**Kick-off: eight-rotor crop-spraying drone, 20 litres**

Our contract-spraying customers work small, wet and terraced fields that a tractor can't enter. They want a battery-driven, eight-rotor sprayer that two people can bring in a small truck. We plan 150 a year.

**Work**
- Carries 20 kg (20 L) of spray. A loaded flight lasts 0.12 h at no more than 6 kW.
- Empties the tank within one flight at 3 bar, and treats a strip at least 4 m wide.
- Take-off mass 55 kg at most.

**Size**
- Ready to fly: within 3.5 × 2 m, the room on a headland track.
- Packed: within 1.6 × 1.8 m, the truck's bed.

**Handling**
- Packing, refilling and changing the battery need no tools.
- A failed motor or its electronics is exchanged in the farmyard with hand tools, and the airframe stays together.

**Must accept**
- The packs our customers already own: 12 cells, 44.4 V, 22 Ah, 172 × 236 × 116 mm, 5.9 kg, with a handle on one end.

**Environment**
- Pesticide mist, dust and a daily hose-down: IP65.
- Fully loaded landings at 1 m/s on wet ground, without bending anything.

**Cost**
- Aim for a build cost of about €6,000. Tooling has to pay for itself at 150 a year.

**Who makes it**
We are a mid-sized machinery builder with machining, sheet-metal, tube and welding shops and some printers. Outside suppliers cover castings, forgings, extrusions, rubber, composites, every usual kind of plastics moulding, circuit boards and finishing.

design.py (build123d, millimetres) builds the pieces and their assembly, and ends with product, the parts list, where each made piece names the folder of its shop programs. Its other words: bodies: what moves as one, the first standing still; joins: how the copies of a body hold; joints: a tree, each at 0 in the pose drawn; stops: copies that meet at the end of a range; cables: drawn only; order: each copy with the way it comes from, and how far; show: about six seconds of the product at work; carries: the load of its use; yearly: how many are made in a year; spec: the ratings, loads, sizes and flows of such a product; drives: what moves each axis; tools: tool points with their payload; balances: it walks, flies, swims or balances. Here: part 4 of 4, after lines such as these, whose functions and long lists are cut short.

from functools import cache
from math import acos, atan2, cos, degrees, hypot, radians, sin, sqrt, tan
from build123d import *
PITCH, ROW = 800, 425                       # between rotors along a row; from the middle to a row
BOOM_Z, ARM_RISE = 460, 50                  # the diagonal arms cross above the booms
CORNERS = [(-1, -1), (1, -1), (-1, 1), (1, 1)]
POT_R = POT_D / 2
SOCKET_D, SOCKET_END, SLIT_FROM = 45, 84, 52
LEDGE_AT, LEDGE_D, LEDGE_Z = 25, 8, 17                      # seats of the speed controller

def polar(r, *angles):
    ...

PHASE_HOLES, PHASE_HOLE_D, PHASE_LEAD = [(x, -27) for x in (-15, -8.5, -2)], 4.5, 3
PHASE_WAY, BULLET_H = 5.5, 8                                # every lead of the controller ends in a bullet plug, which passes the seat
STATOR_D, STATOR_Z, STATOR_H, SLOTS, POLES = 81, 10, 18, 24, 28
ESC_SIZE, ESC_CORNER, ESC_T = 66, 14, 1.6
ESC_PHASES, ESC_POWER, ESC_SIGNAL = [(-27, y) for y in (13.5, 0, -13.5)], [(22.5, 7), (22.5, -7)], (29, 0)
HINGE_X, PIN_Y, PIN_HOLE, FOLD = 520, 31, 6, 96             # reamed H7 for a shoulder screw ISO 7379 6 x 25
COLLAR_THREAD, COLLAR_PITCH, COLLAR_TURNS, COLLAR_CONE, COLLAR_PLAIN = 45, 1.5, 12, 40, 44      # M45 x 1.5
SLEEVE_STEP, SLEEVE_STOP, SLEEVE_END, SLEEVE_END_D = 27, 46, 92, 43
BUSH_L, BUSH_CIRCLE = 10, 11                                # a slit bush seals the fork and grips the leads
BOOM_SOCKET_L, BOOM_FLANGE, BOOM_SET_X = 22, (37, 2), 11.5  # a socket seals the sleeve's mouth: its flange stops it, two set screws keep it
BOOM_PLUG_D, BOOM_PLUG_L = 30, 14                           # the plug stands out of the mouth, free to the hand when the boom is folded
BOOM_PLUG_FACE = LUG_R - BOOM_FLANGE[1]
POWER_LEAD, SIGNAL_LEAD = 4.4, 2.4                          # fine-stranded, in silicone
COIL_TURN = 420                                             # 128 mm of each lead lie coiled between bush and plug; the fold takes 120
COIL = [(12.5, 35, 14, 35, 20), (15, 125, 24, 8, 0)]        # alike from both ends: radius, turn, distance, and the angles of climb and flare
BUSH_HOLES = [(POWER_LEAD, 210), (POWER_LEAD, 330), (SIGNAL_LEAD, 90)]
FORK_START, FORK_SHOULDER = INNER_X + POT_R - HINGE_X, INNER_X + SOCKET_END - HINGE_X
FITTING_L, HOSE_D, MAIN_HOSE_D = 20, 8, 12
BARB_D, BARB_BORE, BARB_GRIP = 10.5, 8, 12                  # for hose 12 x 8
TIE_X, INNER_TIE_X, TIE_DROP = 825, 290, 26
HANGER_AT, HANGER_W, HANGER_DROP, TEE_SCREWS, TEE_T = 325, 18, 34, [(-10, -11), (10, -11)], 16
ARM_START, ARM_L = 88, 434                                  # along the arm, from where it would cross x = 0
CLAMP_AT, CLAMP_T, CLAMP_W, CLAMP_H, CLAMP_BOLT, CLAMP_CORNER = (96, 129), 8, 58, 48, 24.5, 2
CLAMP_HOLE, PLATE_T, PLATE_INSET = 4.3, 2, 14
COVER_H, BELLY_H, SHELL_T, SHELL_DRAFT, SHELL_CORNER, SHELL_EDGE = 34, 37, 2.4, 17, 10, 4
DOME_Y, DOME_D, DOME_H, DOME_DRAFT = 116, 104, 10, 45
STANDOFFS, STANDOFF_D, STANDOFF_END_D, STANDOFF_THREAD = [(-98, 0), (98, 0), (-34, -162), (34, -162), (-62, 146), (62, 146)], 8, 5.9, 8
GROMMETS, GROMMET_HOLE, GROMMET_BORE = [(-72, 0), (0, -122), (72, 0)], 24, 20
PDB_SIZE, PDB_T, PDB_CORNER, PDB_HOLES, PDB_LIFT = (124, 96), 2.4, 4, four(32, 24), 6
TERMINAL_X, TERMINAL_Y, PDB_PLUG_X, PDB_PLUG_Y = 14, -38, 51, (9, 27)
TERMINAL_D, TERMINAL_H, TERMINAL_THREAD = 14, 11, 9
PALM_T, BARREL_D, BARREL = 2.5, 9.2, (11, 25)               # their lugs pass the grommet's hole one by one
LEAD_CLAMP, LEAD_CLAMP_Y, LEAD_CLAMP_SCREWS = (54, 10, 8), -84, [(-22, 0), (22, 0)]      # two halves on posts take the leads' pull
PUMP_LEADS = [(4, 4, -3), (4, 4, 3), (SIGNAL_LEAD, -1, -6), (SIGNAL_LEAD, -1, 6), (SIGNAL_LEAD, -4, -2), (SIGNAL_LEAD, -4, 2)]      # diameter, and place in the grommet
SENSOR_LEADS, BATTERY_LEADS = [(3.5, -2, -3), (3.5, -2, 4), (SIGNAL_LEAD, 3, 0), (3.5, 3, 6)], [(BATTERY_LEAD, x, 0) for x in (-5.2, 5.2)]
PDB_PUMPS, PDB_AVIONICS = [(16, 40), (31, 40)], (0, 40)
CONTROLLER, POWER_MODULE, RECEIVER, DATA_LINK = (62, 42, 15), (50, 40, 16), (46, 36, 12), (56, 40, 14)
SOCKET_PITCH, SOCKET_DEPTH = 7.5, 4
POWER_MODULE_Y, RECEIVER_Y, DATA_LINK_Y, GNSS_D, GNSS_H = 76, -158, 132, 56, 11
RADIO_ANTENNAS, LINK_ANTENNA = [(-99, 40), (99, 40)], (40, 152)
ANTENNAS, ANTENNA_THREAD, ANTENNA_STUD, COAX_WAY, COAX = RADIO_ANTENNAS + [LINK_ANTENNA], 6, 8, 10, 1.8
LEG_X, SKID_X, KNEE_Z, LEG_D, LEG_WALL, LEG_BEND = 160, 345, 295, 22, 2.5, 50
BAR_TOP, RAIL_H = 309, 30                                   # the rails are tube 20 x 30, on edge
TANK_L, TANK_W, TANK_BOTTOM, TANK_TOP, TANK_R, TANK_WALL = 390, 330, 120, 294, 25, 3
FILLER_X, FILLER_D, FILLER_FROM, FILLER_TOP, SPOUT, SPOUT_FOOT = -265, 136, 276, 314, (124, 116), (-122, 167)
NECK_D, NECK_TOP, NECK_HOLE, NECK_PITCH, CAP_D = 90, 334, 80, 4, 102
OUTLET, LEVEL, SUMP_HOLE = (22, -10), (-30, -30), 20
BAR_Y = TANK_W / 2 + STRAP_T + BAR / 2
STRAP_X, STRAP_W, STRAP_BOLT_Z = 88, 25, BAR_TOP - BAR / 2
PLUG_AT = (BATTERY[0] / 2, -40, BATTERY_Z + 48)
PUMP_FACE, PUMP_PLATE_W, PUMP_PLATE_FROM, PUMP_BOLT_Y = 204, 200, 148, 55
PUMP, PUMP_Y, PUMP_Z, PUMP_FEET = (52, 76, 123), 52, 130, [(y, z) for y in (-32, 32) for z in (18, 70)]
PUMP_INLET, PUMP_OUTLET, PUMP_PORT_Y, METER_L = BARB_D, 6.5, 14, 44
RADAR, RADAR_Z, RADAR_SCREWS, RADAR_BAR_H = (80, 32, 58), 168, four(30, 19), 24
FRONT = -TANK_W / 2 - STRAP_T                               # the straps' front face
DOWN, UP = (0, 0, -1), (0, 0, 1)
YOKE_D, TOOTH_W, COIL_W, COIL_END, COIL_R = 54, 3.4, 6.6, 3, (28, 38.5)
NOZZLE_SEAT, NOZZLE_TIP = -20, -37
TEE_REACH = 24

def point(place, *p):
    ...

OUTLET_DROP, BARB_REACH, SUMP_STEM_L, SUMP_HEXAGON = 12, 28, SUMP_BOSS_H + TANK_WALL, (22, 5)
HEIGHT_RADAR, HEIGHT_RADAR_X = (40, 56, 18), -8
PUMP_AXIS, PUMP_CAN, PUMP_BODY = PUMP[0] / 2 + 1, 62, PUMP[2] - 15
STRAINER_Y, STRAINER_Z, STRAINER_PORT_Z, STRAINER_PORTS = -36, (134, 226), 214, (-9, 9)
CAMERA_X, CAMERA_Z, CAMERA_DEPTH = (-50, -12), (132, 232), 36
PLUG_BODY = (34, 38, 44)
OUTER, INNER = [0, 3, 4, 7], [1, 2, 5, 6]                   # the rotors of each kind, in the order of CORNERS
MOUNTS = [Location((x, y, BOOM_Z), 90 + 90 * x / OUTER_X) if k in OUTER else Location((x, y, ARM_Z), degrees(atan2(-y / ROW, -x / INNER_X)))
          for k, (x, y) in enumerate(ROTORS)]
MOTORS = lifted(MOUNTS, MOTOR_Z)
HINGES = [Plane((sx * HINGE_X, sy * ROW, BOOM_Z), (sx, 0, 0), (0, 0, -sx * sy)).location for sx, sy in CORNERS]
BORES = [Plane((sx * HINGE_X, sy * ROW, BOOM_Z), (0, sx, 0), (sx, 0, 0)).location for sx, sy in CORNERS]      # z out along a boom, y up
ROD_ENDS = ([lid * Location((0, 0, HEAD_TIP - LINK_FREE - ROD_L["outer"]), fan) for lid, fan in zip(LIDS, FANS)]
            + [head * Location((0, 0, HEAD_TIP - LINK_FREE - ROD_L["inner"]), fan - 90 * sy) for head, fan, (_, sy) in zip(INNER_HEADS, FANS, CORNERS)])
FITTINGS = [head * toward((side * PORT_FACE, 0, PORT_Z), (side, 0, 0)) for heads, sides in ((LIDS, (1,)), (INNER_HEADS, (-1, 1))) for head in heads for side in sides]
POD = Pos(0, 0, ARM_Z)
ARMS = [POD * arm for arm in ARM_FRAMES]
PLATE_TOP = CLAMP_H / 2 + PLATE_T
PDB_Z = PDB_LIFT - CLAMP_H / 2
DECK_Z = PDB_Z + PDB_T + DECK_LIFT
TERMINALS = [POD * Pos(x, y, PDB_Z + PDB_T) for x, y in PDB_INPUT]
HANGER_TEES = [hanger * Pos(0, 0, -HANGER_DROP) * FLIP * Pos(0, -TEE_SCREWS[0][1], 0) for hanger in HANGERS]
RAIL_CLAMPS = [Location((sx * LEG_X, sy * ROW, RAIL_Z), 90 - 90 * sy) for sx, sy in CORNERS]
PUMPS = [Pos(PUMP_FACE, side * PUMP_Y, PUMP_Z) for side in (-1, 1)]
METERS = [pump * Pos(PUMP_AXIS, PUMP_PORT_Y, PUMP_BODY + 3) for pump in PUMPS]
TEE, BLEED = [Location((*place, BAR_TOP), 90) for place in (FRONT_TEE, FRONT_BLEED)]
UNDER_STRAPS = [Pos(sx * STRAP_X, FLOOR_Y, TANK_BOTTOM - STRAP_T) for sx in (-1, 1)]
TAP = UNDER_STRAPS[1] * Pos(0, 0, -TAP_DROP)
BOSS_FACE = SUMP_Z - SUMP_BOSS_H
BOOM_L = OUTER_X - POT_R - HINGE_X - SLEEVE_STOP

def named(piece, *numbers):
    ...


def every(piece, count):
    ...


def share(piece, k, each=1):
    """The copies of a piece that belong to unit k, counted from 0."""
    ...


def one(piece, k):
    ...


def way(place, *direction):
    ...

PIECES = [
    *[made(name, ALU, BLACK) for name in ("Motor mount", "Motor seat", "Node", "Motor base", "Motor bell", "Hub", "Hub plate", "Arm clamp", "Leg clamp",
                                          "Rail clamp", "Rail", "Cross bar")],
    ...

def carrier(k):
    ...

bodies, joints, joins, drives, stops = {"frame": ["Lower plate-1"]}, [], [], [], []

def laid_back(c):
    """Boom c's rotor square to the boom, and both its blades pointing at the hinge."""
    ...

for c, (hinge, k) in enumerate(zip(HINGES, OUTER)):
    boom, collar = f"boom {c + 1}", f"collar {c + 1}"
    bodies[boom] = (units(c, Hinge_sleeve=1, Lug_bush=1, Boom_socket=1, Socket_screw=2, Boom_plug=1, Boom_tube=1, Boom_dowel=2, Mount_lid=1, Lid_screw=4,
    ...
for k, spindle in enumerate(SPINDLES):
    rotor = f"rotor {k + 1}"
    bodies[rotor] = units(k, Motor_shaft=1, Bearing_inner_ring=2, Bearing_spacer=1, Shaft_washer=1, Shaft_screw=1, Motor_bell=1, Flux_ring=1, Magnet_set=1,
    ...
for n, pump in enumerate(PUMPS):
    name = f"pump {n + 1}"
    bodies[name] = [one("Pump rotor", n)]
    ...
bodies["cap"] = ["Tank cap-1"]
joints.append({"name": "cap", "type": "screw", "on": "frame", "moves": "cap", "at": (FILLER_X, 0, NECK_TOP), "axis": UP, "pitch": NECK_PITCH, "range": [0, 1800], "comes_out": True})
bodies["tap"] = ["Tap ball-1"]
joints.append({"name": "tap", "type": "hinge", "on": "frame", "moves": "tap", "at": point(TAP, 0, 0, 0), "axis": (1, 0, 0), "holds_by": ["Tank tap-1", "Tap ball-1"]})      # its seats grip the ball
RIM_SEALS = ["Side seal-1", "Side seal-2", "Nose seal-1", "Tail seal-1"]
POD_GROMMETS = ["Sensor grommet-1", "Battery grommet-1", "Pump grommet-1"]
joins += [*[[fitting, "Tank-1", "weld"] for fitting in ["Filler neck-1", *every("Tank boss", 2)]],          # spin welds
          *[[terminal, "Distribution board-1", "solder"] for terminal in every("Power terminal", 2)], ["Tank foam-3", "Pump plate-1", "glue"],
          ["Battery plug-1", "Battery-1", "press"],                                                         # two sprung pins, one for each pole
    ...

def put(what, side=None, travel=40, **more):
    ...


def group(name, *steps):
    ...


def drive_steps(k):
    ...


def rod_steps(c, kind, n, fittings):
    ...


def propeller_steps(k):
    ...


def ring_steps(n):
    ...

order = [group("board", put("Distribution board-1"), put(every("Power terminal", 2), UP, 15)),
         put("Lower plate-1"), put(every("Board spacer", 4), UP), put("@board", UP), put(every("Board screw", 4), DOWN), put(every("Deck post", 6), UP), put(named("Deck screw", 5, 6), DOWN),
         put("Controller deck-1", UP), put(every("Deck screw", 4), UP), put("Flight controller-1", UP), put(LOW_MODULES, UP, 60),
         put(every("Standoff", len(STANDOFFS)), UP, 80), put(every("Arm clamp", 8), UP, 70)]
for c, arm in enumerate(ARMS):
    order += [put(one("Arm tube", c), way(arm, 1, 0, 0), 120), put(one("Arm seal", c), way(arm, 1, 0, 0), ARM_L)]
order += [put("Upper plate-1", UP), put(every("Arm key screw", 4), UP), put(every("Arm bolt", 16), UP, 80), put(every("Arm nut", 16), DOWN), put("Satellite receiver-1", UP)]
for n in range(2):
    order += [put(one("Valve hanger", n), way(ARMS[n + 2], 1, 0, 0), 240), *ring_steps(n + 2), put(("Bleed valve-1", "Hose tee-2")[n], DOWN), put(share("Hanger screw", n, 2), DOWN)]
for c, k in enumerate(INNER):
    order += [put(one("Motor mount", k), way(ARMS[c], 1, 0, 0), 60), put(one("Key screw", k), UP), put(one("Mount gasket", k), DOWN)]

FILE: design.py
for row in range(2):
    steps = [put(one("Cross tube", row))]
    for c in (2 * row, 2 * row + 1):
        outward = (CORNERS[c][0], 0, 0)
        order.append(group(f"node {c + 1}", put(one("Node", c)), *rod_steps(c, "Inner", c + 4, (4 + 2 * c, 5 + 2 * c))))
        order.append(group(f"fork {c + 1}", put(one("Hinge fork", c)), put(one("Cable bush", c), (-outward[0], 0, 0), 25)))
        steps += [put(one("Leg clamp", c), outward, 230), put(one("Pinch screw", c), DOWN), put(f"@node {c + 1}", outward, 60), put(f"@fork {c + 1}", outward, 60),
                  put(share("Key screw", c + 4, 2), UP), put(share("Node screw", c, 8), UP)]
    order += [group(f"row {row + 1}", *steps), put(f"@row {row + 1}", DOWN, 60), put(share("Node bolt", row, 8), DOWN, 80)]
order += [put(share("Mount screw", k, 4), UP) for k in INNER]
for c, k in enumerate(OUTER):
    outward, inward = (CORNERS[c][0], 0, 0), (-CORNERS[c][0], 0, 0)
    clip = [put(one("Stowage clip", c - 2), outward, 200), *ring_steps(c - 2), put(one("Clip strap", c - 2), in_place="tied")] if c > 1 else []
    order += [group(f"sleeve {c + 1}", put(one("Hinge sleeve", c)), put(one("Lug bush", c), UP, 30), put(one("Boom tube", c), outward, 70),
                    *[put(dowel, way(HINGES[c], 0, 0, side), 15) for dowel, side in zip(share("Boom dowel", c, 2), (-1, 1))], put(one("Boom socket", c), inward),
                    *[put(screw, way(HINGES[c], 0, 0, side), 15) for screw, side in zip(share("Socket screw", c, 2), (-1, 1))], put(one("Boom plug", c), inward)), put(f"@sleeve {c + 1}", outward, 60),
              put(one("Hinge pin", c), UP, 50), put(one("Hinge nut", c), DOWN, 20), put(one("Lock collar", c), outward, BOOM_L + 40), *clip,
              put(one("Motor mount", k), outward, 60), put(one("Key screw", k), UP), put(share("Mount screw", k, 4), UP), put(one("Mount gasket", k), DOWN),
              group(f"lid {c + 1}", put(one("Mount lid", c)), *rod_steps(c, "Outer", c, (c,))), put(f"@lid {c + 1}", DOWN), put(share("Lid screw", c, 4), DOWN)]
order += [group("belly", put("Pod belly-1"), put(POD_GROMMETS, DOWN, 15), put(["Breather-1", *every("Radio antenna", 2), "Link antenna-1"], DOWN, 15),
                put(["Breather nut-1", *every("Antenna nut", 3)], UP, 15), put(RIM_SEALS, UP, 15)), put("@belly", DOWN, 60),
          # The battery's leads come up through belly and plate, lugs first, and the split grommet is closed round them.
          put("Lead clamp-1", UP, 50), put(every("Cable lug", 2), (0, -1, 0.35), 45), put(every("Terminal screw", 2), UP, 50), put("Lead clamp-2", UP, 50), put(every("Lead clamp screw", 2), UP, 50),
          put("Pod cover-1", UP, 60),
          *[put(share(piece, n, len(STANDOFFS)), side) for n, side in enumerate((UP, DOWN)) for piece in ("Sealing washer", "Cover screw")]]
for n in range(2):
    ends = (n, n + 2)
    order += [group(f"rail {n + 1}", put(one("Rail", n)), *[put(one("Rail clamp", c), way(RAIL_CLAMPS[c], 0, 1, 0)) for c in ends],
                    *[put(one(piece, c), way(RAIL_CLAMPS[c], side, 0, 0)) for c in ends for piece, side in (("Rail bolt", 1), ("Rail nut", -1))]),
              group(f"leg {n + 1}", put(one("Leg", n)), *[put(one("Skid sleeve", c), along=one("Leg", n)) for c in ends], put(f"@rail {n + 1}", UP, 140),
                    *[put(share("Pinch screw", c + 2, 2), way(RAIL_CLAMPS[c], 1, 0, 0), 20) for c in ends]),
              put(f"@leg {n + 1}", DOWN, 50),
              group(f"strap {n + 1}", put(one("Tank strap", n)), put(share("Strap stud", n, 3), (0, 1, 0), 20), put(share("Strap stud", n + 3, 2), UP, 20))]
for n, sy in enumerate((-1, 1)):
    order += [put(share("Leg bolt", n, 2), (0, sy, 0)), put(share("Leg nut", n, 2), (0, -sy, 0), 20)]
order += [put(every("Rail sleeve", 6), UP, 35), put(every("Cross bar", 2), DOWN), put(every("Crush sleeve", 8), DOWN, 25),
          put(named("Crush sleeve", 9, 10), (0, -1, 0), 25), put(named("Crush sleeve", 11, 12), (0, 1, 0), 25),
          put(every("Bar bolt", 4), UP, 65), put(named("Frame nut", 11, 12, 13, 14), DOWN, 20),
          group("tray", put("Battery tray-1"), put(every("Cushion", 2), UP, 25), put(every("Tank foam", 2), DOWN, 15)), put("@tray", UP, 40),
          put(named("Frame bolt", 1, 2, 3, 4), UP, 40), put(named("Frame nut", 1, 2, 3, 4), DOWN, 20),
          group("pumps", put("Pump plate-1"), *[put([one("Pump", n), one("Pump rotor", n)], (1, 0, 0)) for n in range(2)], put(every("Pump screw", 8), (-1, 0, 0), 20), put("Tank foam-3", (-1, 0, 0), 20),
                put(every("Flow meter", 2), UP), put(["Hose tee-1", "Bleed valve-2"], UP), put(every("Tee screw", 4), UP), put(every("Tee nut", 4), DOWN, 20)),
          put("@pumps", (1, 0, 0), 80), put(every("Plate bolt", 2), UP, 45), put(named("Frame nut", 9, 10), DOWN, 20),
          group("tank", put("Tank-1"), put("Filler neck-1", UP), put(every("Tank boss", 2), DOWN, 15), put(["Tank outlet-1", "Level switch-1"], DOWN, 45), put("Tank cap-1", UP)),
          put("@tank", DOWN, 60), put("@strap 1", DOWN, 210), put("@strap 2", DOWN, 210)]
for n, sy in enumerate((-1, 1)):
    order += [put(share("Frame bolt", n + 2, 2), (0, sy, 0)), put(share("Frame nut", n + 2, 2), (0, -sy, 0), 15)]
NOSEWARD = (0, -1, 0)
order += [group("radar", put("Radar bar-1"), put("Radar-1", NOSEWARD), put(every("Radar screw", 4), (0, 1, 0), 15)), put("@radar", NOSEWARD), put(named("Stud nut", 1, 4), NOSEWARD, 20),
          put(["Camera-1", "Line strainer-1"], NOSEWARD), put(named("Stud nut", 2, 3, 5, 6), NOSEWARD, 20),
          put(["Tank tap-1", "Tap ball-1"], DOWN, 20), put("Height radar-1", DOWN, 20), put(named("Stud nut", 7, 8, 9, 10), DOWN, 20),
          put(every("Hose tie", 8), in_place="tied")]
for n, rod in enumerate(every("Outer drop rod", 4) + every("Inner drop rod", 4)):
    lower, upper = share("Ear clip", n, 2)
    order += [group(f"rod {n + 1}", put(rod), put(one("Rod link", n), UP, 25), put(lower, UP, 55), put(upper, UP, 25), put(one("Nozzle body", n), DOWN, 20), put(one("Nozzle cap", n), DOWN, 20)),
              put(f"@rod {n + 1}", DOWN, 25)]
# Each drive goes into its mount from above, on the finished airframe, and comes out the same way.
for k in range(8):
    order += [*drive_steps(k), propeller_steps(k), put(f"@propeller {k + 1}", UP), put(share("Hub screw", k, 4), UP)]
# The battery slides in from the tail, 8 mm under the far cross tube, up to the tray's stops.
order += [put("Battery-1", (0, 1, 0), 600), put(every("Battery belt", 2), in_place="tied"), put("Lengthwise belt-1", in_place="tied"), put("Battery plug-1", (1, 0, 0), 25)]

# ---------------------------------------------------------------- cables and hoses
# 44.4 V rail: battery (550 A), with its own protection, 135 A in hover and 308 A at full thrust, by its 320 A anti-spark plug (the only hard stop) and two 4 AWG leads
#   with crimped lugs, clamped in the pod and bolted to the distribution board.
#   Motors 1 to 8: a speed controller each (40 A), fed by a twisted 12 AWG pair from its XT60 socket, the outer four by way of a boom plug; three phase leads; no brake or encoder.
#     Each controller holds its motor to 38 A by a shunt (1.23 V at its comparator), trips on a stall or short, derates by a thermistor, and reports both. All its leads unplug.
#     Each rotor gives 60 N at 2,900 rpm and 2.2 N m (hover, tank full), and 95 N at 3,700 rpm and 3.5 N m.
#   Pumps 1 and 2: built-in controllers, 1.4 A each, from fused XT30 sockets. Power module: 1 A, from a fused XT30 socket.
# 5 V rail: power module, 3 A, for flight controller, radio receiver, data link, satellite receiver, flow meters and level switch.
# 12 V rail: power module, 3 A, through the flight controller, for both radars and the camera.
# Signals: the flight controller pulses each speed controller and pump, reads each sensor by its own lead, and disarms the motors on the radio's command.
#   When a rotor fails, it also stops the one opposite through the centre, and lands.
#   It holds the height over the crop by the height radar. Coaxial leads join radio receiver and data link to their antennas.
# Only the battery's and the motors' leads are drawn core by core; the others are jacketed cables. The plugs on the leads' ends, the pairs' twist and the
# braided sleeving at each fold are left off
WORLD, RED, BLACK_LEAD, GREY_LEAD, PALE = Pos(0, 0, 0), "red rubber", "black rubber", "grey rubber", "white plastic"
X, Y = (1, 0, 0), (0, 1, 0)
BACK_X, BACK_Y = (-1, 0, 0), (0, -1, 0)


def at(place, p, direction, body="frame"):
    return [body, point(place, *p), way(place, *Vector(direction).normalized())]


def lead(d, finish, *stations):
    return {"d": d, "finish": finish, "through": list(stations)}


def into_controller(k, z, pad, height):
    """From the socket's mouth up to a plug of that height on the board. An outer mount opens below; in an inner one
    the lead hangs in a loop, which lets the drive be lifted out and unplugged."""
    mount, body, (x, y), top = MOUNTS[k], carrier(k), pad, LEDGE_Z - ESC_T - height
    mouth, plug = at(mount, (SOCKET_END, y, z), BACK_X, body), at(mount, (x, y, top), UP, body)
    if k in OUTER:
        return [mouth, at(mount, (x + top - z, y, z), BACK_X, body), plug]
    wide = 3 * y or 13
    return [mouth, at(mount, (POT_R, y, z), BACK_X), at(mount, (x - 14, wide, z - 2), (-1, 0, -0.3)), at(mount, (x - 34, wide, -32), DOWN),
            at(mount, (x - 17, (wide + y) / 2, -50), (1, (y - wide) / 30, 0)), at(mount, (x, y, -32), UP), plug]


def in_sleeve(c, angle, z):
    return at(BORES[c], (*polar(BUSH_CIRCLE, angle + COIL_TURN)[0], z), UP, f"boom {c + 1}")


def over_fold(c, angle):
    """Through the bush, and coiled from there to the boom's plug: the coil draws out as the boom folds."""
    bore, start, end = BORES[c], FORK_START + BUSH_L, BOOM_PLUG_FACE - BOOM_PLUG_L
    coil = ([(r, turn, start + along, climb, flare) for r, turn, along, climb, flare in COIL]
            + [(r, COIL_TURN - turn, end - along, climb, -flare) for r, turn, along, climb, flare in COIL[::-1]])
    stations = [at(bore, (*polar(BUSH_CIRCLE, angle)[0], z), UP) for z in (FORK_START - 10, start)]
    for (r, turn, z, climb, flare), body in zip(coil, ("frame", "frame", "frame", f"boom {c + 1}")):
        stations.append(at(bore, (*polar(r, angle + turn)[0], z), (*polar(1, angle + turn + 90 - flare)[0], tan(radians(climb))), body))
    return stations + [in_sleeve(c, angle, end)]


def phase_lead(k, way_out, socket):
    """Down through foot, seat and the board's notch, and in a half turn up into its socket."""
    mount, body = MOUNTS[k], carrier(k)
    start, end = [Vector(x, y, LEDGE_Z - ESC_T - BULLET_H) for x, y in (way_out, (socket[0], -socket[1]))]
    return lead(PHASE_LEAD, BLACK_LEAD, at(MOTORS[k], (*way_out, STATOR_Z - COIL_END - 1), DOWN, body), at(mount, start, DOWN, body),
                at(mount, (start + end) / 2 + Vector(DOWN) * (end - start).length / 2, end - start, body), at(mount, end, UP, body))


def side_socket(n, sy):
    return n * SOCKET_PITCH, sy * (CONTROLLER[1] / 2 - SOCKET_DEPTH), SOCKET_Z


def end_socket(n, sx):
    return sx * (CONTROLLER[0] / 2 - SOCKET_DEPTH), n * SOCKET_PITCH, SOCKET_Z


cables = []
BOARD_TOP, SOCKET_Z = PDB_Z + PDB_T, DECK_Z + PLATE_T + CONTROLLER[2] / 2
XT60_PINS, XT_HEIGHT, SIGNAL_PLUG_H = 7.2, 8, 6
CORES = [(RED, -8, ESC_POWER[1], BULLET_H), (BLACK_LEAD, -8, ESC_POWER[0], BULLET_H), (GREY_LEAD, -4, ESC_SIGNAL, SIGNAL_PLUG_H)]
for c, (sx, sy) in enumerate(CORNERS):
    for k, plug_y, port in ((INNER[c], PDB_PLUG_Y[1], 3), (OUTER[c], PDB_PLUG_Y[0], 2)):
        for (d, angle), (finish, z, pad, height) in zip(BUSH_HOLES, CORES):
            if d == POWER_LEAD:
                x = sx * PDB_PLUG_X + XT60_PINS / 2 * (1 if finish == RED else -1)
                start = [at(POD, (x, sy * plug_y, BOARD_TOP + XT_HEIGHT), UP), at(POD, (x, sy * (plug_y + 22), 14), (0, sy, 0))]
            else:
                start = [at(POD, side_socket(sx * port, sy), (0, sy, 0))]
            if k in INNER:
                run = [*start, at(ARMS[c], (ARM_START + 6, -pad[1], z), X)]
            else:
                side, low = pad[1] / 3, 4 if d == POWER_LEAD else 7.5
                cables.append(lead(d, finish, *start, at(ARMS[c], (ARM_START + 6, -side, low), X), at(MOUNTS[INNER[c]], (SOCKET_END + 40, side, low), BACK_X),
                                   at(MOUNTS[INNER[c]], (32, side, low - 10), (-1, 0, -0.4)), at(MOUNTS[INNER[c]], (8, side, low - 32), (-1, 0, -1.6)), *over_fold(c, angle)))
                run = [in_sleeve(c, angle, along) for along in (BOOM_PLUG_FACE + BOOM_SOCKET_L, SLEEVE_END)]
            cables.append(lead(d, finish, *run, *into_controller(k, z, pad, height)))
        cables += [phase_lead(k, way_out, socket) for way_out, socket in zip(PHASE_HOLES, ESC_PHASES)]

PLUG, UNDER_POD, BELOW = Pos(*PLUG_AT), -BELLY_H - 2, -BELLY_H - 26
for (d, x, _), terminal, finish in zip(BATTERY_LEADS, TERMINALS, (BLACK_LEAD, RED)):
    bend, lug, grommet_y = 3 * d + 1, terminal * Pos(0, 0, TERMINAL_H + BARREL_D / 2), GROMMETS[1][1]
    plug_x, plug_y, level, turn = PLUG_AT[0] + PLUG_BODY[0] / 2, PLUG_AT[1] - x, UNDER_POD - bend, bend + BATTERY_LEADS[1][1] - x
    cables.append(lead(d, finish, at(PLUG, (PLUG_BODY[0] / 2, -x, PLUG_BODY[2] - 14), UP), at(POD, (plug_x, plug_y, level - bend), UP), at(POD, (plug_x - bend, plug_y, level), BACK_X),
                       at(POD, (x + turn, plug_y, level), BACK_X), at(POD, (x, plug_y - turn, level), BACK_Y), at(POD, (x, grommet_y + bend, level), BACK_Y),
                       at(POD, (x, grommet_y, UNDER_POD), UP), at(POD, (x, grommet_y, SHELL_T - BELLY_H), UP),
                       at(lug, (0, LEAD_CLAMP_Y - LEAD_CLAMP[1] / 2 - TERMINAL_Y, 0), Y), at(lug, (0, -BARREL[1], 0), Y)))


def out_of_pod(side, dx, dy):
    x = side * GROMMETS[2][0] + dx
    return [at(POD, (x, dy, -4), DOWN), at(POD, (x, dy, UNDER_POD), DOWN), at(POD, (x + side * 18, dy, BELOW + 5), (side, 0, -0.3))]


def over_plugs(n, side):
    """From a socket in the flight controller's end, over the board's plugs."""
    return [at(POD, end_socket(n, side), (side, 0, 0)), at(POD, (side * 54, n * SOCKET_PITCH / 2, 19), (side, 0, 0))]


for n, (pump, meter) in enumerate(zip(PUMPS, METERS)):
    sy, (x, y), (power, count, pulse) = 2 * n - 1, PDB_PUMPS[n], PUMP_LEADS[n::2]
    down = [[at(WORLD, (190, sy * out, 380), (1, 0.3 * sy, -1.5)), at(pump, (9, dy, PUMP_BODY + 30), DOWN), at(pump, (9, dy, PUMP_BODY), DOWN)] for out, dy in ((30, 0), (26, -5 * sy))]
    cables += [lead(power[0], BLACK_LEAD, at(POD, (x, y, BOARD_TOP + XT_HEIGHT), UP), at(POD, (x + 20, y - 5, 21), (1, -0.6, 0)),
                    at(POD, (64, 3 * sy + 16, 21), (0.7, -1, -0.3)), *out_of_pod(1, *power[1:]), *down[0]),
               lead(pulse[0], BLACK_LEAD, *over_plugs(0.5 * sy, 1), *out_of_pod(1, *pulse[1:]), *down[1]),
               lead(count[0], BLACK_LEAD, *over_plugs(1.5 * sy, 1), *out_of_pod(1, *count[1:]),
                    at(WORLD, (196, sy * 22, 380), (1, 0.3 * sy, -1.5)), at(meter, (0, -22, METER_L / 2 + 16), DOWN), at(meter, (0, -11, METER_L / 2 + 3), Y))]
FORWARD = [(-1.5, -125, [at(WORLD, (sum(CAMERA_X) / 2 - STRAP_X, FRONT - 24, CAMERA_Z[1]), DOWN)]),
           (0.5, -70, [at(WORLD, (-62, FRONT - 14, RADAR_Z + 40), DOWN), at(WORLD, (-RADAR[0] / 2, FRONT - 14, RADAR_Z + 14), X)]),
           (-0.5, -66, [at(WORLD, (-66, FRONT - 8, TANK_BOTTOM + 5), DOWN), at(WORLD, (-60, FRONT + 20, BOSS_FACE - 2.5), Y), at(WORLD, (LEVEL[0], LEVEL[1] - SUMP_HEXAGON[0] / 2, BOSS_FACE - 2.5), Y)]),
           (1.5, -75, [at(WORLD, (-71, FRONT - 10, TANK_BOTTOM + 5), DOWN), at(UNDER_STRAPS[0], (0, -78, -9), (-1, 1, 0)), at(UNDER_STRAPS[0], (-18, -HEIGHT_RADAR[1] / 2, -9), Y)])]
for (d, dx, dy), (socket, x, end) in zip(SENSOR_LEADS, FORWARD):
    cables.append(lead(d, BLACK_LEAD, *over_plugs(socket, -1), *out_of_pod(-1, dx, dy), at(WORLD, (-122 - 2 * dy, -90, 385), (0, -1, -0.8)),
                       at(WORLD, (x / 2 - 62, -BAR_Y, BAR_TOP + 12), (0.3, -1, -0.4)), at(WORLD, (x, -BAR_Y - 22, BAR_TOP - 30), DOWN), *end))
FLOOR = -CLAMP_H / 2
cables += [lead(3, RED, at(POD, (*PDB_AVIONICS, BOARD_TOP + XT_HEIGHT), UP), at(POD, (0, 52, 4), Y), at(POD, (0, POWER_MODULE_Y - 12, FLOOR + POWER_MODULE[2]), DOWN)),
           lead(3, RED, at(POD, (0, POWER_MODULE_Y + 6, FLOOR + POWER_MODULE[2]), UP), at(POD, (0, 62, SOCKET_Z), BACK_Y), at(POD, side_socket(0, 1), BACK_Y)),
           lead(SIGNAL_LEAD, GREY_LEAD, at(POD, (0, RECEIVER_Y + RECEIVER[1] / 2 - SOCKET_DEPTH, FLOOR + RECEIVER[2] / 2), Y),
                at(POD, (0, RECEIVER_Y + 27, -4), UP), at(POD, (0, -108, SOCKET_Z + 3), Y), at(POD, (0, -45, SOCKET_Z), Y), at(POD, side_socket(0, -1), Y)),
           lead(SIGNAL_LEAD, GREY_LEAD, at(POD, (SOCKET_PITCH, DATA_LINK_Y, FLOOR + DATA_LINK[2]), UP), at(POD, (SOCKET_PITCH, 108, SOCKET_Z), BACK_Y), at(POD, side_socket(1, 1), BACK_Y)),
           lead(SIGNAL_LEAD, GREY_LEAD, at(POD, (0, DOME_Y - GNSS_D / 2, PLATE_TOP + 2), BACK_Y), at(POD, (-SOCKET_PITCH, 50, PLATE_TOP + 2), BACK_Y), at(POD, side_socket(-1, 1), BACK_Y))]
STUD_TOP, COAX_Z = ANTENNA_STUD - BELLY_H, FLOOR + RECEIVER[2] / 2
for sx, (x, y) in zip((-1, 1), RADIO_ANTENNAS):
    cables.append(lead(COAX, BLACK_LEAD, at(POD, (sx * 18, RECEIVER_Y + RECEIVER[1] / 2, COAX_Z), (sx, 2, 0)), at(POD, (sx * 50, -72, COAX_Z), (sx, 0.8, 0)), at(POD, (sx * 87, -5, COAX_Z), Y),
                       at(POD, (x - sx * 5, y - 10, COAX_Z), (sx, 2, 0)), at(POD, (x, y, STUD_TOP), DOWN)))
cables.append(lead(COAX, BLACK_LEAD, at(POD, (20, LINK_ANTENNA[1] - 10, FLOOR + DATA_LINK[2]), UP), at(POD, (30, LINK_ANTENNA[1] - 5, FLOOR + DATA_LINK[2] + 11), (2, 1, 0)),
                   at(POD, (*LINK_ANTENNA, FLOOR + DATA_LINK[2]), DOWN), at(POD, (*LINK_ANTENNA, STUD_TOP), DOWN)))


# Hoses: sump, tap, strainer, two pumps, and a flow meter, a bleed valve and a tee each; one feeds the near row, the other the far row, 2.4 L/min each at 3 bar.
# The suction hoses are pushed over barbs; their ear clips are left off
def on_barb(place, tip, inward):
    return [at(place, Vector(tip) + Vector(inward) * depth, inward) for depth in (0, BARB_GRIP)]


def off_barb(place, tip, outward):
    return [at(place, Vector(tip) - Vector(outward) * depth, outward) for depth in (BARB_GRIP, 0)]


STRAINER = Pos(STRAP_X, FRONT + STRAINER_Y, 0)
RUN_Z, PUMP_X = TEE_T / 2, PUMP_FACE + PUMP_AXIS
INLETS = [on_barb(pump, (PUMP_AXIS, -PUMP_PORT_Y, PUMP[2]), DOWN) for pump in PUMPS]
ELBOW = Pos(*OUTLET, BOSS_FACE - OUTLET_DROP)
cables += [lead(MAIN_HOSE_D, PALE, *off_barb(ELBOW, (BARB_REACH, 0, 0), X), *on_barb(TAP, (0, BARB_REACH, 0), BACK_Y)),
           lead(MAIN_HOSE_D, PALE, *off_barb(TAP, (0, -BARB_REACH, 0), BACK_Y), at(STRAINER, (0, 38, BOSS_FACE - 16), BACK_Y),
                *on_barb(STRAINER, (0, 0, STRAINER_Z[0] - BARB_GRIP - 2), UP)),
           lead(MAIN_HOSE_D, PALE, *off_barb(STRAINER, (36, STRAINER_PORTS[1], STRAINER_PORT_Z), X), at(WORLD, (PUMP_X - 12, -166, 260), (0.5, 0.8, 1)),
                at(WORLD, (PUMP_X, -112, 298), Y), *INLETS[0]),
           lead(MAIN_HOSE_D, PALE, *off_barb(STRAINER, (36, STRAINER_PORTS[0], STRAINER_PORT_Z), X), at(WORLD, (PUMP_X + 9, -160, 237), (0.5, 1, 0.5)),
                at(WORLD, (PUMP_X + 19, -14, 302), Y), *INLETS[1]),
           lead(HOSE_D, PALE, at(METERS[1], (0, 0, METER_L), UP), at(WORLD, (204, 58, BAR_TOP + RUN_Z), (-1, -0.3, 0)), at(BLEED, (TEE_REACH, 0, RUN_Z), BACK_X)),
           lead(HOSE_D, PALE, at(BLEED, (-TEE_REACH, 0, RUN_Z), BACK_X), at(TEE, (TEE_REACH, 0, RUN_Z), BACK_X)),
           lead(HOSE_D, PALE, at(METERS[0], (0, 0, METER_L), UP), at(WORLD, (212, 20, 360), (-0.4, 1, 0.3)), at(WORLD, (176, 150, 420), (0, 1, 0.7)), at(HANGER_TEES[1], (-TEE_REACH, 0, RUN_Z), X)),
           lead(HOSE_D, PALE, at(HANGER_TEES[1], (0, -TEE_REACH, RUN_Z), BACK_Y), at(WORLD, (130, 290, 462), (-1, -0.3, 0)),
                at(WORLD, (-130, 200, 458), BACK_X), at(HANGER_TEES[0], (-TEE_REACH, 0, RUN_Z), X))]
FEEDS = [[at(TEE, (-TEE_REACH, 0, RUN_Z), BACK_X), at(WORLD, (172, -200, 368), (-0.1, -1, 0.3)), at(WORLD, (90, 40 - ROW, 428), BACK_X), at(WORLD, (-LEG_X, 40 - ROW, 428), BACK_X)],
         [at(TEE, (0, -TEE_REACH, RUN_Z), BACK_Y), at(WORLD, (246, -125, 334), (0, -1, 0.2)), at(WORLD, (235, 70 - ROW, 420), (0, -1, 0.3))],
         *[[at(tee, (TEE_REACH, 0, RUN_Z), X), at(WORLD, (sx * 250, ROW - 45, 440), Y)] for sx, tee in zip((-1, 1), HANGER_TEES)]]
for c, (sx, sy) in enumerate(CORNERS):
    outward, boom, near = (sx, 0, 0), f"boom {c + 1}", sx < 0
    cables += [lead(HOSE_D, PALE, *FEEDS[c], at(WORLD, (sx * INNER_TIE_X, sy * ROW, BOOM_Z - TIE_DROP), outward), at(FITTINGS[4 + 2 * c + near], (0, 0, FITTING_L), DOWN)),
               lead(HOSE_D, PALE, at(FITTINGS[5 + 2 * c - near], (0, 0, FITTING_L), UP), at(WORLD, (sx * 580, sy * ROW, BOOM_Z - 72), outward, boom),
                    at(WORLD, (sx * TIE_X, sy * ROW, BOOM_Z - TIE_DROP), outward, boom), at(WORLD, (sx * 1020, sy * ROW, BOOM_Z - 42), (sx, 0, -0.14), boom),
                    at(FITTINGS[c], (0, 0, FITTING_L), DOWN, boom))]

SPIN = 1080

show = [{"move": {**{f"rotor {k + 1}": SPIN for k in range(8)}, "pump 1": SPIN, "pump 2": SPIN}, "seconds": 4, "steady": True},
        {"move": {**{name: angle + SPIN * name.startswith("rotor") for c in range(4) for name, angle in laid_back(c).items()},
                  **{f"collar {c + 1}": 360 * COLLAR_TURNS for c in range(4)}}, "seconds": 1.5},
        {"move": {"fold 1": FOLD, "fold 2": FOLD}, "seconds": 1},
        {"move": {"fold 3": 72, "fold 4": 72}, "seconds": 1}]

product = {
    "name": "Eight-rotor crop spraying drone, 20 L",
    "yearly": 150,
    "pieces": {name: piece for entry in PIECES for name, piece in entry.items()},
    "bodies": bodies, "joins": joins, "joints": joints, "stops": stops, "drives": drives, "cables": cables, "order": order, "show": show,
    "tools": [{"on": "Tank-1", "at": (0, 0, (TANK_BOTTOM + TANK_TOP) / 2), "payload_kg": 20}],
    "carries": [{"on": ["Tank-1"], "newtons": 200}],
    "balances": True,
    "spec": {"grams": 25900, "volts": 44.4, "watts": 6000, "ip": 65, "run_hours": 0.12,
             "loads": [{"on": "Motor base-1", "newtons": 100, "way": UP}],      # a rotor's full thrust
             "flows": [{"of": "water", "bar": 0, "in": (FILLER_X, 0, NECK_TOP - 10), "out": point(ELBOW, BARB_REACH - 2, 0, 0), "bore": 7.5},
                       {"of": "water", "bar": 0, "in": point(TAP, 0, BARB_REACH - 2, 0), "out": point(TAP, 0, 2 - BARB_REACH, 0), "open": {"tap": 0}, "shut": {"tap": 90}, "bore": 7.5},
                       {"of": "water", "bar": 3.5, "in": point(FITTINGS[0], 0, 0, FITTING_L - 2), "out": point(ROD_ENDS[0], 0, 0, NOZZLE_TIP + 2), "bore": 1}]},
}
